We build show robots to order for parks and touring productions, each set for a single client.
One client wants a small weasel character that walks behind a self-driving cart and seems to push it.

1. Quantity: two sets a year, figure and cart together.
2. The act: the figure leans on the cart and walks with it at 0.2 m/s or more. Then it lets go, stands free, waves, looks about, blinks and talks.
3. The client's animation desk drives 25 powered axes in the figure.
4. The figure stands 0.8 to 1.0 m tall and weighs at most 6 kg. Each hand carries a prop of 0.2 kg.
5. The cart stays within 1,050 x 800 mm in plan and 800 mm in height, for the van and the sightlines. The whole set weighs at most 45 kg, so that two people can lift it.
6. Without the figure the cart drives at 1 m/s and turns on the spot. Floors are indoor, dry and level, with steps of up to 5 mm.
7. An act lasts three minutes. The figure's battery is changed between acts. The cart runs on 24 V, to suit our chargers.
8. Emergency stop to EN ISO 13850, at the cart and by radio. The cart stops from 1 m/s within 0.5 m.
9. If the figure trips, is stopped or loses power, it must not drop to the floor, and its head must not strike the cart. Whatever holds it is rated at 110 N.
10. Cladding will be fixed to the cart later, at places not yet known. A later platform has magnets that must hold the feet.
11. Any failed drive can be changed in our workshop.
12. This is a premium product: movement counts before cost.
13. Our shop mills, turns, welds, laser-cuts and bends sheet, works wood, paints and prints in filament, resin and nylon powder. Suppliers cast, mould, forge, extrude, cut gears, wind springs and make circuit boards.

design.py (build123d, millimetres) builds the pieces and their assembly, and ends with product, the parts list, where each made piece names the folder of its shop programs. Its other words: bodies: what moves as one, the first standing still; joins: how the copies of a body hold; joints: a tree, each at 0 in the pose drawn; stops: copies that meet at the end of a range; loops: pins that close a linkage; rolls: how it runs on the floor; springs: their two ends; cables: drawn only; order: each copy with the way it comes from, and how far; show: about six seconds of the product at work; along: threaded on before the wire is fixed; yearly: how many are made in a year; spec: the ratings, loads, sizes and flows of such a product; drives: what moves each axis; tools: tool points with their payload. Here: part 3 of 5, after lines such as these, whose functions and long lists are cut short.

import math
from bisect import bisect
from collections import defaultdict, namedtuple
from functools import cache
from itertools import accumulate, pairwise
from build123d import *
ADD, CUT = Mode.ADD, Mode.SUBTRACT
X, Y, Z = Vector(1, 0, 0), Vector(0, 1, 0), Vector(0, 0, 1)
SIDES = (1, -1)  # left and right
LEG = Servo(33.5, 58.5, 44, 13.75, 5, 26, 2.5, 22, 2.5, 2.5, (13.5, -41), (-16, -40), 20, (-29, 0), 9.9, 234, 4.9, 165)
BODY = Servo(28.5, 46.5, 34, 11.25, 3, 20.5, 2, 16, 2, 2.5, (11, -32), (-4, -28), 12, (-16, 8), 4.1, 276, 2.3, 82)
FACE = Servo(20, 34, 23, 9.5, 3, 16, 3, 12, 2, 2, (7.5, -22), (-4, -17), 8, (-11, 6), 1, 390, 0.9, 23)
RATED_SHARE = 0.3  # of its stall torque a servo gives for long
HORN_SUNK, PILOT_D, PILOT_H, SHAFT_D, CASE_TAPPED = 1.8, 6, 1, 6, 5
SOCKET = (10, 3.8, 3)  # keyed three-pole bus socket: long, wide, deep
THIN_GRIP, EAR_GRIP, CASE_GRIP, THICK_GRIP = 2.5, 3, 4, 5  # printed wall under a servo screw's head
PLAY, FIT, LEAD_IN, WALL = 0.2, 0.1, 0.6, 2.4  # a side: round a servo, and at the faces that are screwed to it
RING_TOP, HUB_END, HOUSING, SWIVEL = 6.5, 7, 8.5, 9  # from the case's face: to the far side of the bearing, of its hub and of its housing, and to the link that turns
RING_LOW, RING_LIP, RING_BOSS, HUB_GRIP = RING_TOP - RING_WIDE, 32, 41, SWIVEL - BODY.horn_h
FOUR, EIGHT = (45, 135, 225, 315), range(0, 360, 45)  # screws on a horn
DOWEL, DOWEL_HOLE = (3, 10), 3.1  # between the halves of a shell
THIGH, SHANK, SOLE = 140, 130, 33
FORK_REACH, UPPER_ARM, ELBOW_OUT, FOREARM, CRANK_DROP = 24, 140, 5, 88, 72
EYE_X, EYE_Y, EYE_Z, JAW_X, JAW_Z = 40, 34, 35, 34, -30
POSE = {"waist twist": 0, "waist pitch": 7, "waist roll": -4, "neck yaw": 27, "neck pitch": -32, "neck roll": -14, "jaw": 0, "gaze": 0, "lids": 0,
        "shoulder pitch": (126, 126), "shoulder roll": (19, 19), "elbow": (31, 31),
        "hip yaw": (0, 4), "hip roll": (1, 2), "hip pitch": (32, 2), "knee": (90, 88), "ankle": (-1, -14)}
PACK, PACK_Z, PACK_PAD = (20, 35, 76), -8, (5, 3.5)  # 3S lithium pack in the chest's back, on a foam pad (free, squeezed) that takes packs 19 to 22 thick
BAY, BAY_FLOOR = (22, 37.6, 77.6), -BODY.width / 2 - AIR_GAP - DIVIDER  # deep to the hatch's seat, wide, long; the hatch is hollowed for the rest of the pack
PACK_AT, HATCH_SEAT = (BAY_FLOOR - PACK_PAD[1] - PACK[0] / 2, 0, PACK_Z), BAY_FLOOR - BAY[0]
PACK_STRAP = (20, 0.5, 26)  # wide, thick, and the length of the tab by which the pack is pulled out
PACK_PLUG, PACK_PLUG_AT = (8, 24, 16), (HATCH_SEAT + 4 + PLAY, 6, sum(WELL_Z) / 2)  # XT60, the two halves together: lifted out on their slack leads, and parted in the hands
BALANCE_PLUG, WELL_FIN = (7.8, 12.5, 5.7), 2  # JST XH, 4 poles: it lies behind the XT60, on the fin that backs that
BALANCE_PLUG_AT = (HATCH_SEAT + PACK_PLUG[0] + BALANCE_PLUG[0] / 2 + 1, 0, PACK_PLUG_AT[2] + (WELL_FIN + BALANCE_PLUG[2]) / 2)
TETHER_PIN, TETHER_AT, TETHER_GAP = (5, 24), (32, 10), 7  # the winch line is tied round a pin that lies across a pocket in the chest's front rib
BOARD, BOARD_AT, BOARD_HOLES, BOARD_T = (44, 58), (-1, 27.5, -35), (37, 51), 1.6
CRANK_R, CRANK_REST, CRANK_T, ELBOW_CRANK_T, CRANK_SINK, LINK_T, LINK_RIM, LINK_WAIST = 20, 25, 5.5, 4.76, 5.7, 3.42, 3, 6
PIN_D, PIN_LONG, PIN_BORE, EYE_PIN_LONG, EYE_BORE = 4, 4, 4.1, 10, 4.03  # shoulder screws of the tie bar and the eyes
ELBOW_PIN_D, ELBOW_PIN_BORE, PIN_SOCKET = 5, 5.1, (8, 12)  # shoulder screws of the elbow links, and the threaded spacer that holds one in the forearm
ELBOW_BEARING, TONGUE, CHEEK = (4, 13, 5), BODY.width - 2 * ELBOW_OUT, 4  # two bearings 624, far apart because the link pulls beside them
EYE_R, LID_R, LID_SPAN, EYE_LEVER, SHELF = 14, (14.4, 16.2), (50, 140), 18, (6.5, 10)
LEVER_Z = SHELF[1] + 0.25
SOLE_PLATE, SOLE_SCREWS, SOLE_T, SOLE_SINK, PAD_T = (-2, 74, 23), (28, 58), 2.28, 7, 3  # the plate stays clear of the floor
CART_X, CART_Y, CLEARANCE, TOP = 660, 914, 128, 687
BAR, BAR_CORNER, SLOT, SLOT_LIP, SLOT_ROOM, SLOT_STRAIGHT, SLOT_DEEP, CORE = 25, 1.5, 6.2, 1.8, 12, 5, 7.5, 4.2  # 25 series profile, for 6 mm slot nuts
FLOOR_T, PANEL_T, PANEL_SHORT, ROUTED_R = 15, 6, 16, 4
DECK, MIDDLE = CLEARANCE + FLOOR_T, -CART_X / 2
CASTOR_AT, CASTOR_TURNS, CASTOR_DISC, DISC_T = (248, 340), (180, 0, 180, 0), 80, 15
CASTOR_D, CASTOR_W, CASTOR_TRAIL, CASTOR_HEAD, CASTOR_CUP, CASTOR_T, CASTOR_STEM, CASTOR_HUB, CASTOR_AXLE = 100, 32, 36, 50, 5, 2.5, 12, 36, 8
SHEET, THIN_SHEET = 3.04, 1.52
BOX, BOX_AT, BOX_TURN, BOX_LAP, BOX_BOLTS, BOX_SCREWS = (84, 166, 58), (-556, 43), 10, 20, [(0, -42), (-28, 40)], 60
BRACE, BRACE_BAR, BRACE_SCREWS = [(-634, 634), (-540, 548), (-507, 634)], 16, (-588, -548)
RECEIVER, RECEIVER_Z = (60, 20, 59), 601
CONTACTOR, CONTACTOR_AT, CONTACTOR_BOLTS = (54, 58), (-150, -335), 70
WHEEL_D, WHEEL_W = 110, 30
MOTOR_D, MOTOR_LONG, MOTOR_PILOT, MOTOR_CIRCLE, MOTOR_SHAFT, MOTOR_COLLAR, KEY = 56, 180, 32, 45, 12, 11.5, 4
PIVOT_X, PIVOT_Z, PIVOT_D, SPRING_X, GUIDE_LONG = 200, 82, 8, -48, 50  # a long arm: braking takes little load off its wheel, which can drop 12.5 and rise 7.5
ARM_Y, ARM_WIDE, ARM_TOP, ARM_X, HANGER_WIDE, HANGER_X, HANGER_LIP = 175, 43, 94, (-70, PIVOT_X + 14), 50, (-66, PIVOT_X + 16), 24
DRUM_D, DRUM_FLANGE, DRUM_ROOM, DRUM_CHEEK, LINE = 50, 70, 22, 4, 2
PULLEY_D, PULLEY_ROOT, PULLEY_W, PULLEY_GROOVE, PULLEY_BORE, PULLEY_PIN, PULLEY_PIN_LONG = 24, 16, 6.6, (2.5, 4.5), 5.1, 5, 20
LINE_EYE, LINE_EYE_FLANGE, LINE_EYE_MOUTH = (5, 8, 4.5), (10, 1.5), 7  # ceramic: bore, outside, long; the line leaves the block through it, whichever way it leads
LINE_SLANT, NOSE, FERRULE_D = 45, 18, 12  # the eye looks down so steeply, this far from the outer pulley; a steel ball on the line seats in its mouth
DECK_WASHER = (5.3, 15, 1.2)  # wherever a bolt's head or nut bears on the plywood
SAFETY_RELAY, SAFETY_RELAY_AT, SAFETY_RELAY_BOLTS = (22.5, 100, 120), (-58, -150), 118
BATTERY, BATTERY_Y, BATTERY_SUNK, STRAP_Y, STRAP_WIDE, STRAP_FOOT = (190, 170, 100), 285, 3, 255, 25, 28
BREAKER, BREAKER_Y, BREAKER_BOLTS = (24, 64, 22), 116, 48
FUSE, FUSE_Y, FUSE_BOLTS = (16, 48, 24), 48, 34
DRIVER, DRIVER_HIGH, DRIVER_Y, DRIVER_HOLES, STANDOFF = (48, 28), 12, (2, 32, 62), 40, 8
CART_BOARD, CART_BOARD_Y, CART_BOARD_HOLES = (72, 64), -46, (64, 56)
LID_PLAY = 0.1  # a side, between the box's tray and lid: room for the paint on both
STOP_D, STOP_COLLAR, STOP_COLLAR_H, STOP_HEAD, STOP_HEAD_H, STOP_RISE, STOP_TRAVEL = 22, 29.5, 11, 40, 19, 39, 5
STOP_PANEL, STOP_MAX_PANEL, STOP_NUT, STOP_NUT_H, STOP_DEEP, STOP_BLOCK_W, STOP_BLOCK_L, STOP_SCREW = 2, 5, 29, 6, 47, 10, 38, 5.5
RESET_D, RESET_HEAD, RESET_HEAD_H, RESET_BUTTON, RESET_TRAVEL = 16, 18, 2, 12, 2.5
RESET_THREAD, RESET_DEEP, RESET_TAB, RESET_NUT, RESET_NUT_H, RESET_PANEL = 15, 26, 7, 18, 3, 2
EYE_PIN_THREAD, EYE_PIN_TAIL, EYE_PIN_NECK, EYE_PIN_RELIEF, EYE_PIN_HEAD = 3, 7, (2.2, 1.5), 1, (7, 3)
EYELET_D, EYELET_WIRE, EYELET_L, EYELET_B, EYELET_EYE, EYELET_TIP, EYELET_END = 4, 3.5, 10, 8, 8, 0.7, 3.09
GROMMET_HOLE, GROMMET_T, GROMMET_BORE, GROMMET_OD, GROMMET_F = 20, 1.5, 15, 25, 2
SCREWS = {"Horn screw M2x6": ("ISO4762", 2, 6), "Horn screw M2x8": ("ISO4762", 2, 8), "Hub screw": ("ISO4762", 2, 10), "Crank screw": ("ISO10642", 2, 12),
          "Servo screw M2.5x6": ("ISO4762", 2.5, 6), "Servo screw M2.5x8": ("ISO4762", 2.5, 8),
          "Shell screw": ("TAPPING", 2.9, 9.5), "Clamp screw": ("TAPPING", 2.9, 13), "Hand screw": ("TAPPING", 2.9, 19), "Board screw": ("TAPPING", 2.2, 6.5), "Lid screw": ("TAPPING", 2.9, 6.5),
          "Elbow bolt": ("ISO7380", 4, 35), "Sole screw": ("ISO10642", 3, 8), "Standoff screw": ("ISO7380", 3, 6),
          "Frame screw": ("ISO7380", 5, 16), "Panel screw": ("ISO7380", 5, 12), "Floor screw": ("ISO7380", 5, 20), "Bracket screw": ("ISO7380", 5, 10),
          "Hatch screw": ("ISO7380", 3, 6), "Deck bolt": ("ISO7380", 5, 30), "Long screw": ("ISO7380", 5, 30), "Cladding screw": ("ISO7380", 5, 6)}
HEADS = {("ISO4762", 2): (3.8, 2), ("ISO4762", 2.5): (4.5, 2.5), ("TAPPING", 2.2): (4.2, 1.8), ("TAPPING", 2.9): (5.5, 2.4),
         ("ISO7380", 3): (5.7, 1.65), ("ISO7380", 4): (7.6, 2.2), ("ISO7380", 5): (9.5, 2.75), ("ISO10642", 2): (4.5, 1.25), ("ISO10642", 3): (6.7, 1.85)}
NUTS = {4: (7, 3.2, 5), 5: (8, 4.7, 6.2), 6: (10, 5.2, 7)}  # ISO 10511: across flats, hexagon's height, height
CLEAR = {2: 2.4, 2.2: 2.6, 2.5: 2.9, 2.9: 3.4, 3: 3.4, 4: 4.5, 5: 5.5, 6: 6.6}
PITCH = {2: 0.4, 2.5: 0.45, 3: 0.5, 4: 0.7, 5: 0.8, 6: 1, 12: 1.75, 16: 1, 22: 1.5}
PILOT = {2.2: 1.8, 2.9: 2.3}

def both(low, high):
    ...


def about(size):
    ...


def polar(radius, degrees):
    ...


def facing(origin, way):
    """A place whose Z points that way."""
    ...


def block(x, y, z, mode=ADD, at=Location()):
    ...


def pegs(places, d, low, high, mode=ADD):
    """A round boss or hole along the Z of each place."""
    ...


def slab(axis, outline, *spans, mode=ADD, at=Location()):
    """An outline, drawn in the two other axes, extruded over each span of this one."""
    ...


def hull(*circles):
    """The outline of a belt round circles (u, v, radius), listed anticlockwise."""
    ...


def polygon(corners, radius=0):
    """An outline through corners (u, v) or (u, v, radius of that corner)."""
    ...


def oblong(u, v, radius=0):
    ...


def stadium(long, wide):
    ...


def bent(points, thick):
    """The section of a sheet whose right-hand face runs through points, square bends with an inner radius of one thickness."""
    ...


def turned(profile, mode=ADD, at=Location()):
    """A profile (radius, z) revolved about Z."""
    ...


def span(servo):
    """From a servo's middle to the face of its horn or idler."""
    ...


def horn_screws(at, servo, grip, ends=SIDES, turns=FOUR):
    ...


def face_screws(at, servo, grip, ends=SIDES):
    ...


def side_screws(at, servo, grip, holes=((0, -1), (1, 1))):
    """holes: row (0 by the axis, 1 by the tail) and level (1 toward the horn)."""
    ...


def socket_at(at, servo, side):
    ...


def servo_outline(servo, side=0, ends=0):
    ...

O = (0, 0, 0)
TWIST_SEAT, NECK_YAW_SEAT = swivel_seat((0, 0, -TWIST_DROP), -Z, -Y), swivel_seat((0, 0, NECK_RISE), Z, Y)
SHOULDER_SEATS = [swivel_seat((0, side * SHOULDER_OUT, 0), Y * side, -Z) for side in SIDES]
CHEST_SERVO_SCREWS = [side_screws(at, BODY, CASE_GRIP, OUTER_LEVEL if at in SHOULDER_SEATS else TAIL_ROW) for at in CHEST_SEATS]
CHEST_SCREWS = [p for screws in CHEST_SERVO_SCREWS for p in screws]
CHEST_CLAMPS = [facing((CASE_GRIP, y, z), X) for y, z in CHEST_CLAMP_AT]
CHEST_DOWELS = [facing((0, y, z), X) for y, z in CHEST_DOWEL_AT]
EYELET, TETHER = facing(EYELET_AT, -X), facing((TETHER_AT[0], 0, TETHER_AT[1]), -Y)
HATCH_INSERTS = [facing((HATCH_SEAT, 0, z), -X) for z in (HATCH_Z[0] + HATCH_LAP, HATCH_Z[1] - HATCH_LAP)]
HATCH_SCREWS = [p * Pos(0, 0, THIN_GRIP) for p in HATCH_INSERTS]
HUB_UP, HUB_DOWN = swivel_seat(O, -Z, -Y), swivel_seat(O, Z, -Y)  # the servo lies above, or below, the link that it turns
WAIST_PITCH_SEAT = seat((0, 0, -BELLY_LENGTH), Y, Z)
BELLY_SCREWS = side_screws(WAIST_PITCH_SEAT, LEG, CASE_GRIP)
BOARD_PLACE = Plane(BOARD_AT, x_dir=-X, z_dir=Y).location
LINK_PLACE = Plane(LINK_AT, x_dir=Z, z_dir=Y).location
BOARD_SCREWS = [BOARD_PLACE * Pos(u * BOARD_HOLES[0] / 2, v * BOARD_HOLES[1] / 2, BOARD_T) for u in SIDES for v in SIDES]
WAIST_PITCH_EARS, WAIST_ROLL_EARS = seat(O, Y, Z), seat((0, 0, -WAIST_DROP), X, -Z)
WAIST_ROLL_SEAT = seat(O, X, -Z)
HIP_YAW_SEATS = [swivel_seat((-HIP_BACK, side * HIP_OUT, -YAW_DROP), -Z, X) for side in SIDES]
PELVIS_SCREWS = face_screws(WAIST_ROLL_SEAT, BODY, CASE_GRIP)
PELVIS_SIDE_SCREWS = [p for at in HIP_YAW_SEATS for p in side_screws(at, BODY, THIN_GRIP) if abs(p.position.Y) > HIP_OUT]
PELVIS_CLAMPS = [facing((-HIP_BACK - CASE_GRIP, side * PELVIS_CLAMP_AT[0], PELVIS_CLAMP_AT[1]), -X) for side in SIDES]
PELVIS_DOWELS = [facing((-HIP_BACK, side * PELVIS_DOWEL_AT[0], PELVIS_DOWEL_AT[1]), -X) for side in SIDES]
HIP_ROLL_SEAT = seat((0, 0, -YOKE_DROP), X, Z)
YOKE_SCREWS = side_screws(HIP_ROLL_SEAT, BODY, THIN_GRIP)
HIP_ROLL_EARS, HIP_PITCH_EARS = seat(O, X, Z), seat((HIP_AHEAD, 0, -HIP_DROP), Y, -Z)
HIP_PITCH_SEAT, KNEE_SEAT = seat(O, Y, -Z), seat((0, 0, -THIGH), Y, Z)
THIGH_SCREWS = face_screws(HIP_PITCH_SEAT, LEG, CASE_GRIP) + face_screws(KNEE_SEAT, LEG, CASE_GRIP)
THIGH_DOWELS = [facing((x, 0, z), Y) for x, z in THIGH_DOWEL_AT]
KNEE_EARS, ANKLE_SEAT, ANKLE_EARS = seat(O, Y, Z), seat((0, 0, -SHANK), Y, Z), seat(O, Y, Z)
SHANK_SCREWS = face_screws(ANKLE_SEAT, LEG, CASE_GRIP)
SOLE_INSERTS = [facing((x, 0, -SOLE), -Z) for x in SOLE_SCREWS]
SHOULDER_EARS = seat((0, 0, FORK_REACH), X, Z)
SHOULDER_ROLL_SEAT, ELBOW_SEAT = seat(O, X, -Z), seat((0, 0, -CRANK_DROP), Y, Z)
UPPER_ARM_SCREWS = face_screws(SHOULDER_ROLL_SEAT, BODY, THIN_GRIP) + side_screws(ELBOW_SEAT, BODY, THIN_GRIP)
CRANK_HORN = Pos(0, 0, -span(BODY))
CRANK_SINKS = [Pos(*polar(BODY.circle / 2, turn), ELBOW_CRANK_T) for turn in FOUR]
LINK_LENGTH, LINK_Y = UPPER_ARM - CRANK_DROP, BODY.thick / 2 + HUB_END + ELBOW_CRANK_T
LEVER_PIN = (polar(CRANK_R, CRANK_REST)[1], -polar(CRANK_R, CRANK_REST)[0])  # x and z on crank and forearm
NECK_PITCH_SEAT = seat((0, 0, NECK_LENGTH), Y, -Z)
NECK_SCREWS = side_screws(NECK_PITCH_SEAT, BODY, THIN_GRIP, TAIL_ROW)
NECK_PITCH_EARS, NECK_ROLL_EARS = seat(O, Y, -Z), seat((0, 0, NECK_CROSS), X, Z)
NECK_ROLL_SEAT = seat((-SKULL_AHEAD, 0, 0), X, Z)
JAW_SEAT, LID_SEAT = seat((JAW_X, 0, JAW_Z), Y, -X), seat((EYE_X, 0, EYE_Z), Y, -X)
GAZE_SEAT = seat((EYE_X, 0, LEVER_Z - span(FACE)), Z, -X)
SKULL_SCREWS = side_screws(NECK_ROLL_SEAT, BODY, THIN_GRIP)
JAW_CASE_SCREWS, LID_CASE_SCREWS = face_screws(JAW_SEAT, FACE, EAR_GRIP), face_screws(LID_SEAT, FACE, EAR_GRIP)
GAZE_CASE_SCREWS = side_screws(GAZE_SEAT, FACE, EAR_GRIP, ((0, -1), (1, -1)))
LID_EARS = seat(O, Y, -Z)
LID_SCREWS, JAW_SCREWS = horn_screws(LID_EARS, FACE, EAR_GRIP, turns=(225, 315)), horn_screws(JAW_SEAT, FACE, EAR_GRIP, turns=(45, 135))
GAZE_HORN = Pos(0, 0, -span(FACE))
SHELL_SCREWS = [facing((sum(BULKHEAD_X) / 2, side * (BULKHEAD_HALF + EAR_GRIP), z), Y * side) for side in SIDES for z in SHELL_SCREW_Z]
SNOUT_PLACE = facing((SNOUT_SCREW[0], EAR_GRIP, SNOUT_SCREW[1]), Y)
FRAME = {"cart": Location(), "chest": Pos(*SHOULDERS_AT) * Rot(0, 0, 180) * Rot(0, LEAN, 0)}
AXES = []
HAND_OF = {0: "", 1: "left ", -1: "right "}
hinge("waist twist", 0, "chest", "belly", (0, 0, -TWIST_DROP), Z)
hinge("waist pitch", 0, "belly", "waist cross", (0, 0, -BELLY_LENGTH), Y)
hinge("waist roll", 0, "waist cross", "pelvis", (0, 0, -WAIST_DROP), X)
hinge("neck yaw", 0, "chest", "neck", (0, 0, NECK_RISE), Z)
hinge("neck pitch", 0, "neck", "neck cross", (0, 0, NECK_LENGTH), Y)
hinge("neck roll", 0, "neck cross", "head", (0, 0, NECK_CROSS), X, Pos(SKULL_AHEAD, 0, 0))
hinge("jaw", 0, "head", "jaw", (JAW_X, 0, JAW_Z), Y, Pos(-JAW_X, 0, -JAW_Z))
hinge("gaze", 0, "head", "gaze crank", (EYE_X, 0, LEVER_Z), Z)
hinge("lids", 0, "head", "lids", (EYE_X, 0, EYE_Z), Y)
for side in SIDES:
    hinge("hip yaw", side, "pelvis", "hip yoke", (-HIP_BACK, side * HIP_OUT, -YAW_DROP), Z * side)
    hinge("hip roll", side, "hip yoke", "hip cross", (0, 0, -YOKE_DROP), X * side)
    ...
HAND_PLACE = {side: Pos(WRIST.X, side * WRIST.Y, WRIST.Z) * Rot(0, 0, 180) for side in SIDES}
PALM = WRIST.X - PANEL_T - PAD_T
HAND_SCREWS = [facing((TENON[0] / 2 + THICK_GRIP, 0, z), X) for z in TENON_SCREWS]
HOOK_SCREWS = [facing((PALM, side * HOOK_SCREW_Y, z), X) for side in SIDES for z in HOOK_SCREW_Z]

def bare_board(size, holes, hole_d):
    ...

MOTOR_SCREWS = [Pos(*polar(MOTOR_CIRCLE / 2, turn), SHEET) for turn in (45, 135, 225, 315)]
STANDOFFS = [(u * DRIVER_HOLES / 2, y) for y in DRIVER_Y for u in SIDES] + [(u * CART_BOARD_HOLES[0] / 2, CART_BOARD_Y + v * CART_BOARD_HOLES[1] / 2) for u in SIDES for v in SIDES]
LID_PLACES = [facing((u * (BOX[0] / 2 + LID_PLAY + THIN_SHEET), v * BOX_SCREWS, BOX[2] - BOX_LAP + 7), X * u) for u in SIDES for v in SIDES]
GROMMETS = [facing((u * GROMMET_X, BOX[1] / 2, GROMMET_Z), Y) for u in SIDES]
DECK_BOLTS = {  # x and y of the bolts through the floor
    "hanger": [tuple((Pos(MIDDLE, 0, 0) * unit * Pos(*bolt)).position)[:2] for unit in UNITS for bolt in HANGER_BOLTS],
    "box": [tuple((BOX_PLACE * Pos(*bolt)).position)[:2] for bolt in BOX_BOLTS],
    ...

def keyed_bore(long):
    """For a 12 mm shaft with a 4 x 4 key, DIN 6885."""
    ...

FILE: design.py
@cache
def make_box_tray():
    wide, long, high = BOX
    with BuildPart() as tray:
        slab("y", bent([(-wide / 2, high - 2), (-wide / 2, 0), (wide / 2, 0), (wide / 2, high - 2)], THIN_SHEET), about(long - 4 * THIN_SHEET - 1))
        slab("x", bent([(-long / 2, high), (-long / 2, 0), (long / 2, 0), (long / 2, high)], THIN_SHEET), about(wide - 4 * THIN_SHEET - 1))
        pegs([Pos(*bolt) for bolt in BOX_BOLTS], CLEAR[5], 0, THIN_SHEET, CUT)
        pegs([Pos(*place) for place in STANDOFFS], 4.2, 0, THIN_SHEET, CUT)
        pegs(LID_PLACES, PILOT[2.9], -5, 0, CUT)
        pegs(GROMMETS, GROMMET_HOLE, -2, 2, CUT)
        slab("x", oblong((CART_BOARD_Y - 9, CART_BOARD_Y + 9), (STANDOFF, STANDOFF + 16), 2), (-wide, 0), mode=CUT)  # for the controller's USB plug
    return tray.part


@cache
def make_box_lid():
    wide, long, high = BOX[0] + 2 * LID_PLAY, BOX[1], BOX[2]
    with BuildPart() as lid:
        slab("y", bent([(-wide / 2, high - BOX_LAP), (-wide / 2, high), (wide / 2, high), (wide / 2, high - BOX_LAP)], THIN_SHEET), about(long))
        pegs(LID_PLACES, CLEAR[2.9], -3, 1, CUT)
    return lid.part


@cache
def make_cart_board():
    with BuildPart() as board:
        bare_board(CART_BOARD, CART_BOARD_HOLES, 3.2)
    return board.part


# ======== Bought parts ========

def case_holes(servo):
    return face_screws(Location(), servo, 0) + side_screws(Location(), servo, 0, ((0, 1), (0, -1), (1, 1), (1, -1)))


def horn_holes(servo, ends):
    return horn_screws(Location(), servo, 0, ends, EIGHT if (servo, ends) == (BODY, (1,)) else FOUR)


@cache
def make_servo_case(servo):
    with BuildPart() as case:
        slab("z", servo_outline(servo), about(servo.thick))
        chamfer(case.edges().filter_by(Axis.Z).group_by(Axis.Y)[0], 0.8)
        pegs([Location(), Rot(0, 180, 0)], servo.horn_d + 2 * PLAY, servo.thick / 2 - HORN_SUNK - PLAY, servo.thick, CUT)
        pegs([Location()], SHAFT_D + PLAY, -servo.thick, servo.thick, CUT)
        pegs(case_holes(servo), servo.case_thread, -CASE_TAPPED + (servo is FACE), 0, CUT)
        for side in SIDES:
            key = [(-SOCKET[1] / 2, -SOCKET[0] / 2), (SOCKET[1] / 2, -SOCKET[0] / 2), (SOCKET[1] / 2, SOCKET[0] / 2 - 1.5), (0, SOCKET[0] / 2), (-SOCKET[1] / 2, SOCKET[0] / 2)]
            slab("z", polygon(key), (-SOCKET[2], 0), mode=CUT, at=socket_at(Location(), servo, side))
    return case.part


@cache
def make_servo_output(servo, idler):
    ends = SIDES if idler else (1,)
    with BuildPart() as output:
        pegs([Location()], SHAFT_D, -servo.thick / 2 + HORN_SUNK, servo.thick / 2)
        for end in ends:
            turned([(0, servo.thick / 2 - HORN_SUNK), (servo.horn_d / 2, servo.thick / 2 - HORN_SUNK), (servo.horn_d / 2, span(servo) - 0.3), (servo.horn_d / 2 - 0.3, span(servo)),
                    (PILOT_D / 2, span(servo)), (PILOT_D / 2, span(servo) + PILOT_H), (0, span(servo) + PILOT_H)], at=Rot(0, 90 - 90 * end, 0))
        pegs(horn_holes(servo, ends), servo.horn_thread, -servo.horn_h - HORN_SUNK, 0, CUT)
    return output.part


@cache
def make_tube(bore, outside, long, start=0):
    with BuildPart() as tube:
        pegs([Location()], outside, start, start + long)
        pegs([Location()], bore, start, start + long, CUT)
    return tube.part


@cache
def make_pin(d, long):
    """A dowel pin, or the barrel of a switch."""
    with BuildPart() as pin:
        pegs([Location()], d, 0, long)
        chamfer(pin.edges().filter_by(GeomType.CIRCLE), d / 10)
    return pin.part


def hex_socket(key, top, deep):
    with BuildSketch(Plane.XY.offset(top)) as socket:
        RegularPolygon(key / 2, 6, major_radius=False)
    extrude(socket.sketch, amount=-deep, mode=CUT)


@cache
def make_screw(name):
    standard, d, long = SCREWS[name]
    head, high = HEADS[standard, d]
    r, top = d / 2, 0 if standard == "ISO10642" else high
    tip = [(0, -long), (0.1 * d, -long), (r, 0.8 * d - long)] if standard == "TAPPING" else [(0, -long), (0.38 * d, -long), (r, 0.12 * d - long)]
    cap = {"ISO4762": [(r, 0), (head / 2, 0), (head / 2, 0.9 * high), (0.46 * head, high)], "ISO10642": [(r, -high), (head / 2, 0)]}.get(
        standard, [(r, 0), (head / 2, 0), (head / 2, 0.25 * high), (0.41 * head, 0.7 * high), (0.25 * head, high)])
    with BuildPart() as screw:
        turned(tip + cap + [(0, top)])
        hex_socket({2: 1.5, 2.2: 1.5, 2.5: 2, 2.9: 2, 3: 2, 4: 2.5, 5: 3}[d], top, 0.55 * high)
    return screw.part


SHOULDER_SCREWS = {"Link pin": (PIN_D, PIN_LONG, 3, 4, 7, 3),  # shoulder, its length, thread, its length, head
                   "Elbow pin": (ELBOW_PIN_D, PIN_LONG, 4, 4.5, 9, 4), "Pulley pin": (PULLEY_PIN, PULLEY_PIN_LONG, 4, 8, 9, 4),
                   "Pivot pin": (PIVOT_D, HANGER_WIDE, 6, 11, 13, 5.5), "Spring guide": (PIVOT_D, GUIDE_LONG, 6, 11, 13, 5.5)}


@cache
def make_shoulder_screw(name):
    d, long, thread, tail, head, high = SHOULDER_SCREWS[name]
    r = d / 2 - 0.01
    with BuildPart() as screw:
        turned([(0, -tail), (thread / 2 - 0.3, -tail), (thread / 2, 0.3 - tail), (thread / 2, 0), (r, 0), (r, long), (head / 2, long), (head / 2, long + high), (0, long + high)])
        hex_socket(d / 2, long + high, high / 2)
    return screw.part

@cache
def make_eye_pin():
    (head, high), (neck, neck_long) = EYE_PIN_HEAD, EYE_PIN_NECK
    with BuildPart() as screw:
        pegs([Location()], head, EYE_PIN_LONG, EYE_PIN_LONG + high)
        chamfer(screw.edges().group_by(Axis.Z)[-1], 0.04 * head)
        hex_socket(PIN_D / 2, EYE_PIN_LONG + high, high / 2)
        pegs([Location()], 0.94 * PIN_D, EYE_PIN_LONG - EYE_PIN_RELIEF, EYE_PIN_LONG)
        pegs([Location()], PIN_D, 0, EYE_PIN_LONG - EYE_PIN_RELIEF)  # the ground shoulder
        chamfer(screw.edges().group_by(Axis.Z)[0], 0.03 * PIN_D)
        pegs([Location()], neck, -neck_long, 0)
        pegs([Location()], EYE_PIN_THREAD, -EYE_PIN_TAIL, -neck_long)
        chamfer(screw.edges().group_by(Axis.Z)[0], 0.6 * PITCH[EYE_PIN_THREAD])
    return screw.part


@cache
def make_nut(d):
    flats, hexagon, high = NUTS[d]
    with BuildPart() as nut:
        with BuildSketch():
            RegularPolygon(flats / 2, 6, major_radius=False)
        extrude(amount=hexagon)
        pegs([Location()], 0.92 * flats, hexagon, high)
        pegs([Location()], d, 0, high, CUT)
    return nut.part


SLOT_NUT = (5.8, 10, 3.1, 1.3)  # hammer nut for a 6 mm slot: wide, long, thick, neck


@cache
def make_slot_nut():
    wide, long, thick, neck = SLOT_NUT
    with BuildPart() as nut:
        for reach, heights in ((long, (-thick, 0)), (wide, (0, neck))):
            slab("z", polygon([(wide / 2, reach / 2, 0.48 * wide), (-wide / 2, reach / 2), (-wide / 2, -reach / 2, 0.48 * wide), (wide / 2, -reach / 2)]), heights)
        pegs([Location()], 5, -thick, neck, CUT)
    return nut.part


EYELET_BEND, EYELET_FOOT = (EYELET_EYE + EYELET_WIRE) / 2, EYELET_L - EYELET_B + EYELET_WIRE / 2


@cache
def make_eyelet():
    gap, down = math.degrees(math.asin(0.8 * EYELET_WIRE / EYELET_BEND)), (Align.CENTER, Align.CENTER, Align.MAX)
    with BuildPart() as eye:
        with Locations((0, 0, EYELET_FOOT)):
            Cylinder(EYELET_WIRE / 2, EYELET_FOOT + EYELET_TIP, align=down)
            Sphere(EYELET_WIRE / 2)
        Cylinder(EYELET_D / 2, EYELET_B - EYELET_TIP, align=down)
        with Locations((0, 0, EYELET_TIP - EYELET_B)):
            Cone(EYELET_END / 2, EYELET_D / 2, EYELET_TIP, align=down)
        with Locations(Location((0, 0, EYELET_FOOT + EYELET_BEND), (90, 0, 0))):
            Torus(EYELET_BEND, EYELET_WIRE / 2, major_angle=360 - gap, rotation=(0, 0, -90))
    return eye.part


@cache
def make_pack():
    with BuildPart() as pack:
        Box(*PACK)
        fillet(pack.edges().filter_by(Axis.Z), 2)
    return pack.part


@cache
def make_pack_plug():
    with BuildPart() as plug:
        Box(*PACK_PLUG)
        chamfer(plug.edges().filter_by(Axis.Y).group_by(Axis.Z)[0], 2.5)  # its key
    return plug.part


@cache
def make_balance_plug():
    with BuildPart() as plug:
        Box(*BALANCE_PLUG)
        chamfer(plug.edges().filter_by(Axis.Y).group_by(Axis.X)[0], 0.6)
    return plug.part


@cache
def make_pack_strap():
    """Closed round the pack; its free end lies folded on the outer face."""
    (wide, thick, tab), (deep, across, _) = PACK_STRAP, PACK
    with BuildPart() as strap:
        slab("z", oblong(about(deep + 2 * thick), about(across + 2 * thick), 2 + thick), about(wide))
        slab("z", oblong(about(deep), about(across), 2), about(wide), mode=CUT)
        block((-deep / 2 - 2 * thick, -deep / 2 - thick), about(tab), about(wide))
    return strap.part


@cache
def make_link_half(size):
    """Socket or plug of the link's magnetic connector; its mating face is z = 0."""
    long, wide, high = size
    with BuildPart() as half:
        slab("z", stadium(long, wide), (0, high))
        chamfer(half.edges().group_by(Axis.Z)[-1], 0.5)
    return half.part


@cache
def make_castor_head():
    under = CASTOR_CUP + CASTOR_T + 0.4
    with BuildPart() as head:
        turned([(0, -under - 2), (CASTOR_STEM / 2 + 2.5, -under - 2), (CASTOR_STEM / 2 + 2.5, -under), (CASTOR_STEM / 2, -under), (CASTOR_STEM / 2, -CASTOR_CUP), (CASTOR_HEAD / 2, -CASTOR_CUP),
                (CASTOR_HEAD / 2, 0, 2.5), (CASTOR_STEM / 2, 0), (CASTOR_STEM / 2, FLOOR_T + DISC_T - 1), (CASTOR_STEM / 2 - 1, FLOOR_T + DISC_T), (0, FLOOR_T + DISC_T)])
    return head.part


CASTOR_WHEEL = Pos(CASTOR_TRAIL, 0, CASTOR_D / 2 - CLEARANCE) * Rot(90, 0, 0)


@cache
def make_castor_fork():
    top, outer, crown = -CASTOR_CUP - 0.2, CASTOR_HUB / 2 + CASTOR_T, 0.35 * CASTOR_HEAD
    with BuildPart() as fork:
        pegs([Location()], CASTOR_HEAD, top - CASTOR_T, top)
        block(about(2 * crown), about(2 * outer), (top - CASTOR_T, top))
        slab("y", hull((CASTOR_TRAIL, CASTOR_D / 2 - CLEARANCE, 1.3 * CASTOR_AXLE), (crown - 1, top - 1.5, 1), (1 - crown, top - 1.5, 1)), *both(CASTOR_HUB / 2, outer))
        pegs([CASTOR_WHEEL], CASTOR_AXLE, -outer, outer)
        for heights in both(outer, outer + 3.2):
            pegs([CASTOR_WHEEL], 1.7 * CASTOR_AXLE, *heights)
        pegs([Location()], CASTOR_STEM + 0.2, top - CASTOR_T, 0, CUT)
    return fork.part


def wheel_body(d, wide, hub, hub_long):
    side = [(0, hub_long / 2), (hub / 2, hub_long / 2), (hub / 2, wide / 4), (0.37 * d, wide / 4), (0.37 * d, wide / 2), (d / 2, wide / 2, wide / 5)]
    return side + [(r, -z, *rest) for r, z, *rest in side[::-1]]


@cache
def make_castor_wheel():
    with BuildPart() as wheel:
        turned(wheel_body(CASTOR_D, CASTOR_W, 18, CASTOR_HUB - 0.4), at=CASTOR_WHEEL)
        pegs([CASTOR_WHEEL], CASTOR_AXLE + 0.2, -CASTOR_HUB, CASTOR_HUB, CUT)
    return wheel.part


@cache
def make_drive_wheel():
    with BuildPart() as wheel:
        turned(wheel_body(WHEEL_D, WHEEL_W, 28, WHEEL_W), at=Pos(0, 0, WHEEL_W / 2))
        keyed_bore(WHEEL_W)
    return wheel.part


SHAFT_END = MOTOR_COLLAR + WHEEL_W - 0.5


@cache
def make_motor():
    r = MOTOR_D / 2
    with BuildPart() as motor:  # gearbox, motor, brake and encoder, from the face backward
        turned([(7.6, -20), (7.6, 2), (MOTOR_PILOT / 2 - 0.3, 2), (MOTOR_PILOT / 2, 1.7), (MOTOR_PILOT / 2, 0), (r, 0), (r, -58), (r - 2, -58), (r - 2, -140), (r, -140), (r, -165),
                (r - 8, -165), (r - 8, -MOTOR_LONG), (0, -MOTOR_LONG), (0, -20)])
        pegs(MOTOR_SCREWS, 5, -SHEET - 10, 0, CUT)
    return motor.part


@cache
def make_motor_shaft():
    r = MOTOR_SHAFT / 2 - 0.01
    with BuildPart() as shaft:
        turned([(0, -19.8), (7.5, -19.8), (7.5, MOTOR_COLLAR), (r, MOTOR_COLLAR), (r, SHAFT_END - 0.5), (r - 0.5, SHAFT_END), (2.5, SHAFT_END), (2.5, SHAFT_END - 12), (0, SHAFT_END - 12)])
        block((4, r + 1.5), about(KEY - 0.03), (MOTOR_COLLAR + 3, SHAFT_END - 3))  # its key
    return shaft.part


@cache
def make_battery():
    with BuildPart() as battery:
        slab("z", oblong(about(BATTERY[0]), about(BATTERY[1]), 5), (0, BATTERY[2]))
        chamfer(battery.edges().group_by(Axis.Z)[-1], 2)
        pegs([Pos(side * 60, 50, BATTERY[2]) for side in SIDES], 14, 0, 8)
    return battery.part


@cache
def make_breaker():
    wide, long, high = BREAKER
    with BuildPart() as breaker:
        slab("z", oblong(about(wide), about(long), 3), (0, 3))
        slab("z", oblong(about(wide - 2), about(BREAKER_BOLTS - 14), 3), (3, high))
        slab("z", oblong(about(8), about(14), 2), (high, high + 5))  # its on-off button
        pegs([Pos(0, side * BREAKER_BOLTS / 2) for side in SIDES], CLEAR[5], 0, 3, CUT)
    return breaker.part


@cache
def make_fuse_holder():
    wide, long, high = FUSE
    with BuildPart() as holder:
        slab("z", oblong(about(wide), about(long), 3), (0, 3))
        slab("z", oblong(about(wide - 2), about(FUSE_BOLTS - 12), 2), (3, high - 6))
        block(about(5), about(19), (high - 6, high))  # the blade fuse, ISO 8820-3
        pegs([Pos(0, side * FUSE_BOLTS / 2) for side in SIDES], CLEAR[5], 0, 3, CUT)
    return holder.part


@cache
def make_contactor():
    d, high = CONTACTOR
    with BuildPart() as contactor:
        turned([(0, 0), (d / 2, 0), (d / 2, high, 9), (0, high)])
        slab("z", hull((0, -CONTACTOR_BOLTS / 2, 8), (0, CONTACTOR_BOLTS / 2, 8)), (0, 3))
        pegs([Pos(0, side * CONTACTOR_BOLTS / 2) for side in SIDES], CLEAR[5], 0, 3, CUT)
    return contactor.part


@cache
def make_safety_relay():
    wide, long, high = SAFETY_RELAY
    with BuildPart() as relay:
        slab("x", polygon([(-long / 2, 0), (long / 2, 0), (long / 2, high - 30), (long / 2 - 14, high - 30), (long / 2 - 14, high), (14 - long / 2, high), (14 - long / 2, high - 30), (-long / 2, high - 30)]), about(wide))
        slab("z", stadium(SAFETY_RELAY_BOLTS + 14, 14), (0, 3), at=Rot(0, 0, 90))  # its screw lugs
        pegs([Pos(0, side * SAFETY_RELAY_BOLTS / 2) for side in SIDES], CLEAR[5], 0, 3, CUT)
    return relay.part


@cache
def make_line_eye():
    (bore, outside, long), (flange, thick) = LINE_EYE, LINE_EYE_FLANGE
    with BuildPart() as eye:
        turned([(bore / 2, -long), (outside / 2, -long), (outside / 2, 0), (flange / 2, 0), (flange / 2, thick), (bore / 2, thick, (LINE_EYE_MOUTH - bore) / 2)])
    return eye.part


@cache
def make_ferrule():
    with BuildPart() as ball:
        Sphere(FERRULE_D / 2)
        Hole(LINE / 2 + FIT)
    return ball.part


@cache
def make_receiver():
    wide, thick, high = RECEIVER
    with BuildPart() as receiver:
        slab("y", oblong(about(wide), (0, high), 3), (0, thick))
        pegs([facing((x - sum(BRACE_SCREWS) / 2, 0, TOP - 1.5 * BAR - RECEIVER_Z), Y) for x in BRACE_SCREWS], CLEAR[5], 0, thick, CUT)
    return receiver.part


STOP_NECK = STOP_MAX_PANEL + STOP_NUT_H + 2


@cache
def make_stop_body():
    with BuildPart() as body:
        pegs([Location()], STOP_COLLAR, 0, STOP_COLLAR_H)
        fillet(body.edges().group_by(Axis.Z)[-1], 1.2)
        pegs([Location()], STOP_D, -STOP_NECK, 0)
        pegs([Pos(0, 0, STOP_COLLAR_H)], 0.82 * STOP_D + 0.3, -STOP_TRAVEL - 1, 0, CUT)  # the head's stem slides here
    return body.part


@cache
def make_stop_head():
    with BuildPart() as head:
        pegs([Location()], STOP_HEAD, STOP_RISE - STOP_HEAD_H, STOP_RISE)
        fillet(head.edges().group_by(Axis.Z)[-1], 0.5 * STOP_HEAD_H)
        fillet(head.edges().group_by(Axis.Z)[0], 1.5)
        pegs([Location()], 0.82 * STOP_D, STOP_COLLAR_H - 0.8, STOP_RISE - 2.8)
        with BuildSketch(Plane.XY.offset(STOP_RISE)):  # arrows that show the way to turn
            for turn in (0, 120, 240):
                SlotArc(CenterArc((0, 0), 0.19 * STOP_HEAD, turn, 60), 0.035 * STOP_HEAD)
                with Locations(Location((*polar(0.19 * STOP_HEAD, turn), 0), (0, 0, turn + 30))):
                    RegularPolygon(0.07 * STOP_HEAD, 3)
        extrude(amount=-0.7, mode=CUT)
    return head.part


@cache
def make_stop_nut():
    with BuildPart() as nut:
        with Locations((0, 0, -STOP_PANEL - STOP_NUT_H / 2)):
            Cylinder(STOP_NUT / 2, STOP_NUT_H)
            with PolarLocations(STOP_NUT / 2, 12):
                Cylinder(0.05 * STOP_NUT, STOP_NUT_H, mode=CUT)
            Cylinder(STOP_D / 2, STOP_NUT_H, mode=CUT)
    return nut.part


@cache
def make_stop_contacts():
    with BuildPart() as contacts:
        slab("z", oblong(about(STOP_COLLAR), about(STOP_COLLAR), 2), (-STOP_NECK - 6, -STOP_NECK))
        for x in about(STOP_BLOCK_W):  # a block for each channel
            block(about(STOP_BLOCK_W - 0.3), about(STOP_BLOCK_L), (-STOP_DEEP, -STOP_NECK - 6), at=Pos(x, 0, 0))
            for end in SIDES:
                terminal = Pos(x, end * (STOP_BLOCK_L - 10) / 2, -STOP_DEEP)
                block(about(4.5), about(12), about(4.5), CUT, Pos(x, end * STOP_BLOCK_L / 2, 8 - STOP_DEEP))  # the wire goes in at the block's end
                pegs([terminal], STOP_SCREW + 1, 0, 3, CUT)
                pegs([terminal], STOP_SCREW, 1, 3.4)
                block(about(STOP_SCREW), about(1), (0.2, 1.8), CUT, terminal)
    return contacts.part


@cache
def make_reset_body():
    with BuildPart() as body:
        pegs([Location()], RESET_HEAD, 0, RESET_HEAD_H)
        chamfer(body.edges().sort_by(Axis.Z)[-1], 0.8)
        pegs([Location()], RESET_D, -RESET_THREAD, 0)
        pegs([Location()], RESET_D - 2, -RESET_DEEP, 0)
        for x in (-4, 0, 4):  # its solder tabs
            block((x - 0.25, x + 0.25), about(2.8), (-RESET_DEEP - RESET_TAB, -RESET_DEEP))
        pegs([Location()], RESET_BUTTON + PLAY, -RESET_TRAVEL - 0.6, RESET_HEAD_H, CUT)
    return body.part


@cache
def make_reset_button():
    with BuildPart() as button:
        pegs([Location()], RESET_BUTTON, -0.5, RESET_HEAD_H + 0.3)
        fillet(button.edges().sort_by(Axis.Z)[-1], 0.25)
    return button.part


@cache
def make_reset_nut():
    with BuildPart() as nut:
        with BuildSketch(Plane.XY.offset(-RESET_PANEL)):
            RegularPolygon(RESET_NUT / 2, 6, major_radius=False)
            Circle(RESET_D / 2 + 0.04, mode=CUT)
        extrude(amount=-RESET_NUT_H)
    return nut.part


@cache
def make_driver():
    with BuildPart() as driver:
        slab("z", oblong(about(DRIVER[0]), about(DRIVER[1]), 1), (0, BOARD_T))
        block(about(26), about(DRIVER[1] - 4), (BOARD_T, DRIVER_HIGH))
        pegs([Pos(side * DRIVER_HOLES / 2, 0) for side in SIDES], 3.2, 0, BOARD_T, CUT)
    return driver.part


@cache
def make_grommet():
    with BuildPart() as grommet:
        for heights in ((0, GROMMET_F), (-GROMMET_T - GROMMET_F, -GROMMET_T)):
            pegs([Location()], GROMMET_OD, *heights)
        fillet(grommet.edges(), 0.4 * GROMMET_F)
        pegs([Location()], GROMMET_HOLE, -GROMMET_T, 0)
        pegs([Location()], GROMMET_BORE, -GROMMET_T - GROMMET_F, GROMMET_F, CUT)
        fillet(grommet.edges().filter_by(GeomType.CIRCLE).filter_by(lambda e: abs(e.radius - GROMMET_BORE / 2) < 0.01), 0.2 * GROMMET_F)
    return grommet.part


# ======== Every copy's place, in the order of assembly ========

PLACES, BODIES = defaultdict(list), defaultdict(list, cart=[])
ORDER, JOINS, JOINTS, DRIVES, LOOPS, STOPS, SPRINGS, WHEELS = [], [], [], [], [], [], [], []


def numbers(vector):
    return [round(v, 5) for v in vector]


def way_in(place, way=Z):
    """A direction of that frame, in the product's."""
    return (place * Pos(*way)).position - place.position


def copy(piece, body, place):
    PLACES[piece].append(place)
    BODIES[body].append(f"{piece}-{len(PLACES[piece])}")
    return BODIES[body][-1]


def put(steps, names, way=None, travel=0, **more):
    names = [names] if isinstance(names, str) else names
    steps.append({"put": names, **({"from": numbers(way), "travel": travel} if way is not None else {}), **more})
    return names[0]


def fit(steps, piece, body, place, way=None, travel=0):
    """One copy, coming from that direction of its own frame."""
    return put(steps, copy(piece, body, place), way if way is None else way_in(place, way), travel)


def fasten(steps, piece, body, frame, places, travel=0):
    """Screws, nuts or inserts, each along its own axis; those that point the same way go in in one step."""
    rows, names = defaultdict(list), []
    for place in places:
        names.append(copy(piece, body, frame * place))
        rows[tuple(numbers(way_in(frame * place)))].append(names[-1])
    for way, row in rows.items():
        put(steps, row, way, travel or SCREWS[piece][2] + 2)
    return names


def group(name, steps):
    ORDER.append({"group": name, "steps": steps})
    return "@" + name


def joint(name, on, moves, place, axis=Z, kind="hinge", **more):
    JOINTS.append({"name": name, "type": kind, "on": on, "moves": moves, "at": numbers(place.position), "axis": numbers(way_in(place, axis)), **more})


TRUNK_AXES = AXES[:2]  # the waist cross is the figure's root: these two carry belly and chest on it
for axis in AXES:
    on, moves, way = (axis.moves, axis.on, -axis.axis) if axis in TRUNK_AXES else (axis.on, axis.moves, axis.axis)
    joint(axis.name, on, moves, axis.frame, way, range=[axis.low, axis.high])
SERVO_NAMES = {LEG: "Leg servo", BODY: "Body servo", FACE: "Face servo"}


def fit_servo(steps, servo, axis, case_body, case_at, output_body, output_at, way, travel, idler=True):
    """A servo goes into its link from that direction of its seat, and drives the axis."""
    case_at = FRAME[case_body] * case_at
    pair = [copy(SERVO_NAMES[servo], case_body, case_at), copy(SERVO_NAMES[servo] + (" output" if idler else " horn"), output_body, FRAME[output_body] * output_at)]
    put(steps, pair, way if way is None else way_in(case_at, way), travel)
    DRIVES.append({"joint": axis, "by": pair, "rated": round(RATED_SHARE * servo.stall, 1), "peak": servo.stall, "speed": servo.speed})


def screw_ears(steps, body, ears, servo, grip, ends=SIDES, frame=None):
    piece = {(2, EAR_GRIP): "Horn screw M2x6", (2, THICK_GRIP): "Horn screw M2x8", (2.5, CASE_GRIP): "Servo screw M2.5x8"}[servo.horn_thread, grip]
    fasten(steps, piece, body, frame or FRAME[body], horn_screws(ears, servo, grip, ends))


def build_bearing(fixed, turning, at):
    """The steps that bond a hub into its bearing, on the horn of a servo that sits there; and the bearing's outer ring."""
    face, steps = at * Pos(0, 0, BODY.thick / 2), []
    hub = fit(steps, "Swivel hub", turning, face)
    rings = [copy(f"Swivel bearing {ring} ring", body, face * Pos(0, 0, RING_LOW)) for ring, body in (("inner", turning), ("outer", fixed))]
    JOINS.append([put(steps, rings, way_in(at), 10), hub, "glue"])
    return steps, rings[1]


# A swivel's outer ring is bedded in epoxy in both halves of its seat, while the screwed servo keeps it in line. The model joins it to the half that
#   it is laid into, but both halves are waxed, so that the bed takes their form and lifts out with ring and servo. 5 N m of tilt press on the seat's lips with about 4 MPa
BEDDED_SHELL = {"chest": "Chest back-1", "pelvis": "Pelvis front-1"}


def build_swivel(piece, axis, fixed, at, turning, hub, place=None):
    """The steps that screw a link through its hub to a servo's horn."""
    place = place or FRAME[turning]
    steps, ring = build_bearing(fixed, turning, place * hub)
    JOINS.append([ring, BEDDED_SHELL[fixed], "glue"])
    fit_servo(steps, BODY, axis, fixed, at, turning, FRAME[turning].inverse() * place * hub, -Z, 10, idler=False)
    put(steps, copy(piece, turning, place), way_in(place * hub), 10)
    fasten(steps, "Hub screw", turning, place, horn_screws(hub, BODY, HUB_GRIP, (1,), EIGHT))
    return steps


def fit_dowels(steps, body, places):
    fasten(steps, "Dowel", body, FRAME[body], [p * Pos(0, 0, -DOWEL[1] / 2) for p in places], 8)


def fit_inserts(steps, host, body, frame, places, piece="Insert M3"):
    JOINS.extend([name, host, "press"] for name in fasten(steps, piece, body, frame, places, 10))


# ---- Legs
def build_leg(side):
    cross, thigh, shank, foot = (HAND_OF[side] + link for link in ("hip cross", "thigh", "shank", "foot"))
    steps = []
    sole = fit(steps, "Foot", foot, FRAME[foot])
    fit_inserts(steps, sole, foot, FRAME[foot], SOLE_INSERTS)
    fit(steps, "Sole plate", foot, FRAME[foot] * Pos(0, 0, -SOLE - SOLE_T), -Z, 5)
    fasten(steps, "Sole screw", foot, FRAME[foot], [p * Pos(0, 0, SOLE_T - 0.15) for p in SOLE_INSERTS])
    for pad in ("Toe pad", "Heel pad"):
        JOINS.append([fit(steps, pad, foot, FRAME[foot] * Pos(0, 0, -SOLE - PAD_T), -Z, 5), sole, "glue"])
    whole_foot, steps = group(foot, steps), []
    fit(steps, "Thigh right shell", thigh, FRAME[thigh])
    fit_servo(steps, LEG, HAND_OF[side] + "hip pitch", thigh, HIP_PITCH_SEAT, cross, HIP_PITCH_EARS, Z, 30)
    fit_servo(steps, LEG, HAND_OF[side] + "knee", thigh, KNEE_SEAT, shank, KNEE_EARS, Z, 30)
    fit_dowels(steps, thigh, THIGH_DOWELS)
    fit(steps, "Thigh left shell", thigh, FRAME[thigh], Y, 30)
    fasten(steps, "Servo screw M2.5x8", thigh, FRAME[thigh], THIGH_SCREWS)
    fit(steps, "Shank", shank, FRAME[shank], -Z, 50)
    screw_ears(steps, shank, KNEE_EARS, LEG, CASE_GRIP)
    fit_servo(steps, LEG, HAND_OF[side] + "ankle", shank, ANKLE_SEAT, foot, ANKLE_EARS, Y, 40)
    fasten(steps, "Servo screw M2.5x8", shank, FRAME[shank], SHANK_SCREWS)
    put(steps, whole_foot, way_in(FRAME[foot], -Z), 40)
    screw_ears(steps, foot, ANKLE_EARS, LEG, CASE_GRIP)
    fit(steps, "Hip cross", cross, FRAME[cross], Z, 45)
    screw_ears(steps, cross, HIP_PITCH_EARS, LEG, CASE_GRIP)
    return group(HAND_OF[side] + "leg", steps)


def build_hip(side, at):
    yoke, cross = HAND_OF[side] + "hip yoke", HAND_OF[side] + "hip cross"
    steps = build_swivel("Hip yoke", HAND_OF[side] + "hip yaw", "pelvis", at, yoke, HUB_UP)
    fit_servo(steps, BODY, HAND_OF[side] + "hip roll", yoke, HIP_ROLL_SEAT, cross, HIP_ROLL_EARS, Y, 40)
    fasten(steps, "Servo screw M2.5x6", yoke, FRAME[yoke], YOKE_SCREWS)
    return group(HAND_OF[side] + "hip", steps)


def build_lower_body():
    legs, hips = [build_leg(side) for side in SIDES], [build_hip(side, at) for side, at in zip(SIDES, HIP_YAW_SEATS)]
    pelvis, steps = FRAME["pelvis"], []
    fit(steps, "Pelvis front", "pelvis", pelvis)
    fit_servo(steps, BODY, "waist roll", "pelvis", WAIST_ROLL_SEAT, "waist cross", WAIST_ROLL_EARS, -Z, 40)
    for hip in hips:
        put(steps, hip, way_in(pelvis, -X), 45)
    fasten(steps, "Servo screw M2.5x6", "pelvis", pelvis, PELVIS_SIDE_SCREWS)
    fit_dowels(steps, "pelvis", PELVIS_DOWELS)
    fit(steps, "Pelvis back", "pelvis", pelvis, -X, 30)
    fasten(steps, "Clamp screw", "pelvis", pelvis, PELVIS_CLAMPS)  # these close the halves on the bedded bearings
    fasten(steps, "Servo screw M2.5x8", "pelvis", pelvis, PELVIS_SCREWS)
    fit(steps, "Waist cross", "waist cross", FRAME["waist cross"], Z, 30)
    screw_ears(steps, "waist cross", WAIST_ROLL_EARS, BODY, THICK_GRIP)
    for side, leg in zip(SIDES, legs):
        cross = HAND_OF[side] + "hip cross"
        put(steps, leg, way_in(FRAME[cross], -Z), 30)
        screw_ears(steps, cross, HIP_ROLL_EARS, BODY, THICK_GRIP)
    return group("lower body", steps)


# ---- Arms
FORK_PLACE = {side: FRAME[HAND_OF[side] + "shoulder"] * Rot(-90 * side, 0, 0) for side in SIDES}


def build_arm(side):
    name, hand_at = HAND_OF[side], HAND_PLACE[side]
    shoulder, upper, fore, lever, link = (name + body for body in ("shoulder", "upper arm", "forearm", "elbow crank", "elbow link"))
    steps = []
    fit(steps, name.capitalize() + "hand", fore, hand_at)
    hook = fit(steps, "Hook", fore, hand_at, X, 5)
    fasten(steps, "Clamp screw", fore, hand_at, HOOK_SCREWS)
    JOINS.append([fit(steps, "Palm pad", fore, hand_at * Plane.YZ.offset(PALM).location, Z, 5), hook, "glue"])
    whole_hand, steps = group(name + "hand", steps), []

    arm_at, fore_at = FRAME[upper] * Rot(0, 0, 90 - 90 * side), FRAME[fore]
    inward = FRAME[upper].inverse() * arm_at
    pin_way, out = Vector(LEVER_PIN[0], 0, LEVER_PIN[1]), Y * side
    FRAME[lever] = FRAME[upper] * Pos(0, side * span(BODY), -CRANK_DROP) * Rot(0, -POSE["elbow"][side < 0], 0) * Plane(O, x_dir=-pin_way, z_dir=out).location
    crank_at = FRAME[lever] * Pos(0, 0, HUB_END - BODY.horn_h)
    crank_pin, fore_pin = crank_at * Pos(-CRANK_R, 0, ELBOW_CRANK_T), fore_at * facing(pin_way + out * (LINK_Y - ELBOW_OUT), out)
    link_at = Plane((crank_pin * Pos(0, 0, (PIN_LONG - LINK_T) / 2)).position, x_dir=way_in(FRAME[upper], -Z), z_dir=way_in(crank_pin)).location
    elbow = fore_at * facing(O, out)
    arm = fit(steps, "Upper arm", upper, arm_at)
    for turn in (0, 180):
        at = elbow * Rot(turn, 0, 0) * Pos(0, 0, TONGUE / 2 - ELBOW_BEARING[2])
        rings = [copy("Elbow bearing outer ring", upper, at), copy("Elbow bearing inner ring", fore, at)]
        JOINS.append([put(steps, rings, way_in(at), 12), arm, "glue"])
    fit_servo(steps, BODY, name + "shoulder roll", upper, inward * SHOULDER_ROLL_SEAT, shoulder, FRAME[shoulder].inverse() * FORK_PLACE[side] * SHOULDER_EARS, Y, 30)
    fit_servo(steps, BODY, name + "elbow", upper, inward * ELBOW_SEAT, lever, CRANK_HORN, -Z, 40, idler=False)
    fasten(steps, "Servo screw M2.5x6", upper, arm_at, UPPER_ARM_SCREWS)
    aside, ring = build_bearing(upper, lever, FRAME[lever] * CRANK_HORN)
    put(steps, group(lever + " bearing", aside), way_in(crank_at), 10)
    JOINS.append([ring, arm, "glue"])
    fit(steps, "Elbow crank", lever, crank_at, Z, 5)
    fasten(steps, "Crank screw", lever, crank_at, [p * Pos(0, 0, (HEADS["ISO10642", 2][0] - CRANK_SINK) / 2) for p in CRANK_SINKS])
    forearm = fit(steps, name.capitalize() + "forearm", fore, fore_at, -Z, 35)
    JOINS.append([fit(steps, "Pin socket", fore, fore_pin, Z, 15), forearm, "glue"])
    outside = TONGUE / 2 + 0.5 + CHEEK
    fasten(steps, "Elbow bolt", fore, elbow, [Pos(0, 0, outside)])
    fasten(steps, "Lock nut M4", fore, elbow, [facing(Z * -outside, -Z)], 10)  # drawn up until the bearings have no play
    fit(steps, "Elbow link", link, link_at, Z, 5)
    fasten(steps, "Elbow pin", lever, crank_pin, [Location()], 10)
    fasten(steps, "Elbow pin", fore, fore_pin, [Location()], 10)
    put(steps, whole_hand, Z, 25)
    fasten(steps, "Hand screw", fore, hand_at, HAND_SCREWS)
    joint(lever, upper, lever, FRAME[lever], Z * -side)
    joint(link, lever, link, crank_pin, Z * side)
    LOOPS.append({"between": [link, fore], "at": numbers(fore_pin.position), "axis": numbers(way_in(fore_pin))})
    return group(name + "arm", steps)


# ---- Face
def build_face():
    head, steps = FRAME["head"], []
    fit(steps, "Skull frame", "head", head)
    fit_servo(steps, FACE, "gaze", "head", GAZE_SEAT, "gaze crank", GAZE_HORN, -Z, 25, idler=False)
    fasten(steps, "Horn screw M2x6", "head", head, GAZE_CASE_SCREWS)
    pin = Pos(-EYE_LEVER, 0, CRANK_T)
    fit_inserts(steps, fit(steps, "Gaze crank", "gaze crank", FRAME["gaze crank"], Z, 5), "gaze crank", FRAME["gaze crank"], [pin])
    screw_ears(steps, "gaze crank", GAZE_HORN, FACE, EAR_GRIP, (1,))
    for side in SIDES:
        eye, aside = HAND_OF[side] + "eye", []
        FRAME[eye] = head * Pos(EYE_X, side * EYE_Y, LEVER_Z)
        ball = fit(aside, "Eye", eye, FRAME[eye])
        fit_inserts(aside, ball, eye, FRAME[eye], [pin])
        fit_inserts(aside, ball, eye, FRAME[eye], [facing(O, -Z)], "Long insert M3")
        put(steps, group(eye, aside), way_in(head), 10)
        fasten(steps, "Eye pin", eye, FRAME[eye], [facing(O, -Z)], EYE_PIN_LONG + EYE_PIN_TAIL + 2)
        joint(eye, "head", eye, FRAME[eye])
        LOOPS.append({"between": ["tie bar", eye], "at": numbers((FRAME[eye] * pin).position), "axis": numbers(way_in(head))})
    fit(steps, "Tie bar", "tie bar", FRAME["gaze crank"] * pin * Pos(0, 0, (PIN_LONG - LINK_T) / 2) * Rot(0, 0, 90), X, 85)
    for body in ("gaze crank", "left eye", "right eye"):
        fasten(steps, "Link pin", body, FRAME[body], [pin], 10)
    joint("tie bar", "gaze crank", "tie bar", FRAME["gaze crank"] * pin)
    aside = []
    fit_servo(aside, FACE, "lids", "head", LID_SEAT, "lids", LID_EARS, None, 0)
    fit(aside, "Lids", "lids", FRAME["lids"], Z, 25)
    fasten(aside, "Horn screw M2x6", "lids", FRAME["lids"], LID_SCREWS)
    put(steps, group("lids", aside), way_in(head), 30)
    fasten(steps, "Horn screw M2x6", "head", head, LID_CASE_SCREWS)
    fit_servo(steps, FACE, "jaw", "head", JAW_SEAT, "jaw", JAW_SEAT, Y, 30)
    fasten(steps, "Horn screw M2x6", "head", head, JAW_CASE_SCREWS)
    fit(steps, "Jaw", "jaw", FRAME["jaw"], X, 30)
    fasten(steps, "Horn screw M2x6", "jaw", FRAME["jaw"], JAW_SCREWS)
    return group("face", steps)

# ---- The figure
def build_figure():
    lower, arms, face = build_lower_body(), [build_arm(side) for side in SIDES], build_face()
    swivels = [group("belly", build_swivel("Belly", "waist twist", "chest", TWIST_SEAT, "belly", HUB_UP)), group("neck", build_swivel("Neck", "neck yaw", "chest", NECK_YAW_SEAT, "neck", HUB_DOWN))]
    for side, at in zip(SIDES, SHOULDER_SEATS):
        shoulder = HAND_OF[side] + "shoulder"
        swivels.append(group(shoulder, build_swivel("Shoulder fork", shoulder + " pitch", "chest", at, shoulder, HUB_DOWN, FORK_PLACE[side])))
    chest, belly, steps = FRAME["chest"], FRAME["belly"], []
    back, aside = fit(steps, "Chest back", "chest", chest), []
    fit_inserts(steps, back, "chest", chest, HATCH_INSERTS)
    fit_inserts(steps, back, "chest", chest, [EYELET], "Insert M4")
    for swivel, screws in zip(swivels, CHEST_SERVO_SCREWS):  # each is screwed to the back as it is laid in
        put(steps, swivel, way_in(chest, X), 45)
        fasten(steps, "Servo screw M2.5x8", "chest", chest, [p for p in screws if p.position.X < 0])
    fit_dowels(steps, "chest", CHEST_DOWELS)
    front = fit(aside, "Chest front", "chest", chest)
    JOINS.append([fit(aside, "Tether pin", "chest", chest * TETHER * Pos(0, 0, -TETHER_PIN[1] / 2), Z, 50), front, "glue"])
    put(steps, group("chest front", aside), way_in(chest, X), 25)
    fasten(steps, "Clamp screw", "chest", chest, CHEST_CLAMPS)  # these close the halves on the bedded bearings
    fasten(steps, "Servo screw M2.5x8", "chest", chest, [p for p in CHEST_SCREWS if p.position.X > 0])
    fasten(steps, "Eyelet", "chest", chest, [EYELET], 12)
    JOINS.append([fit(steps, "Pack pad", "chest", chest * Plane((BAY_FLOOR, 0, PACK_Z), x_dir=Y, z_dir=-X).location, Z, 30), back, "glue"])
    fit(steps, "Balance plug", "chest", chest * Pos(*BALANCE_PLUG_AT), -X, 30)
    fit(steps, "Pack plug", "chest", chest * Pos(*PACK_PLUG_AT), -X, 25)
    aside = []
    pack = fit(aside, "Figure battery", "chest", chest * Pos(*PACK_AT))
    JOINS.append([fit(aside, "Pack strap", "chest", chest * Pos(*PACK_AT), Z, PACK[2]), pack, "glue"])
    put(steps, group("pack", aside), way_in(chest, -X), 35)
    fit(steps, "Battery hatch", "chest", chest, -X, 10)
    fasten(steps, "Hatch screw", "chest", chest, HATCH_SCREWS)

    fit_servo(steps, LEG, "waist pitch", "belly", WAIST_PITCH_SEAT, "waist cross", WAIST_PITCH_EARS, Y, 45)
    fasten(steps, "Servo screw M2.5x8", "belly", belly, BELLY_SCREWS)
    socket = fit(steps, "Link socket", "belly", belly * LINK_PLACE, -Z, 10)
    JOINS.extend([[socket, "Belly-1", "glue"], [fit(steps, "Link plug", "belly", belly * LINK_PLACE * Rot(180, 0, 0), Z, 10), socket, "magnet"]])
    fit(steps, "Figure board", "belly", belly * BOARD_PLACE, Z, 20)
    fasten(steps, "Board screw", "belly", belly, BOARD_SCREWS)
    put(steps, lower, way_in(FRAME["waist cross"], -Z), 35)
    screw_ears(steps, "waist cross", WAIST_PITCH_EARS, LEG, CASE_GRIP)

    fit_servo(steps, BODY, "neck pitch", "neck", NECK_PITCH_SEAT, "neck cross", NECK_PITCH_EARS, Y, 20)
    fasten(steps, "Servo screw M2.5x6", "neck", FRAME["neck"], NECK_SCREWS)
    fit(steps, "Neck cross", "neck cross", FRAME["neck cross"], Z, 30)
    screw_ears(steps, "neck cross", NECK_PITCH_EARS, BODY, EAR_GRIP)
    fit_servo(steps, BODY, "neck roll", "head", NECK_ROLL_SEAT, "neck cross", NECK_ROLL_EARS, way_in((FRAME["head"] * NECK_ROLL_SEAT).inverse() * FRAME["neck cross"]), 30)
    screw_ears(steps, "neck cross", NECK_ROLL_EARS, BODY, EAR_GRIP)
    put(steps, face, way_in(FRAME["head"]), 80)
    fasten(steps, "Servo screw M2.5x6", "head", FRAME["head"], SKULL_SCREWS)
    for side in SIDES:
        fit(steps, HAND_OF[side].capitalize() + "head shell", "head", FRAME["head"], Vector(0.4, side, 0.5).normalized(), 70)
    fasten(steps, "Shell screw", "head", FRAME["head"], SHELL_SCREWS + [SNOUT_PLACE])

    for side, arm in zip(SIDES, arms):
        shoulder, at = HAND_OF[side] + "shoulder", FORK_PLACE[side]
        put(steps, arm, way_in(at), 30)
        screw_ears(steps, shoulder, SHOULDER_EARS, BODY, THICK_GRIP, frame=at)
    return group("figure", steps)


# ---- The cart
CART, CENTRE = FRAME["cart"], Pos(MIDDLE, 0, 0)


def drum_turn(paid_out):
    return round(360 * paid_out / (math.pi * (DRUM_D + LINE)))


def slot_face(origin, out, along):
    """A place on a bar's face, over a slot that runs that way."""
    return Plane(origin, x_dir=along, z_dir=out).location


def slot_nuts(steps, faces):
    for face in faces:
        at = face * Pos(0, 0, -SLOT_LIP)
        put(steps, copy("Slot nut", "cart", at), way_in(at), 8, turn={"at": numbers(at.position), "axis": numbers(way_in(at)), "angle": 90})


def slot_screws(steps, piece, faces, through):
    fasten(steps, piece, "cart", CART, [face * Pos(0, 0, through) for face in faces])


def deck_bolts(steps, which, above=0, below=0):
    """Through the floor and a plate of that thickness above or below it; a washer lies on its other face."""
    bolts, washer = DECK_BOLTS[which], DECK_WASHER[2]
    washers = [Pos(x, y, DECK) if below else facing((x, y, CLEARANCE), -Z) for x, y in bolts]
    if below:
        fasten(steps, "Deck washer", "cart", CART, washers, 5)
    fasten(steps, "Deck bolt", "cart", CART, [Pos(x, y, DECK + (above or washer)) for x, y in bolts])
    if above:
        fasten(steps, "Deck washer", "cart", CART, washers, 16)
    fasten(steps, "Lock nut M5", "cart", CART, [facing((x, y, CLEARANCE - (below or washer)), -Z) for x, y in bolts], 16)
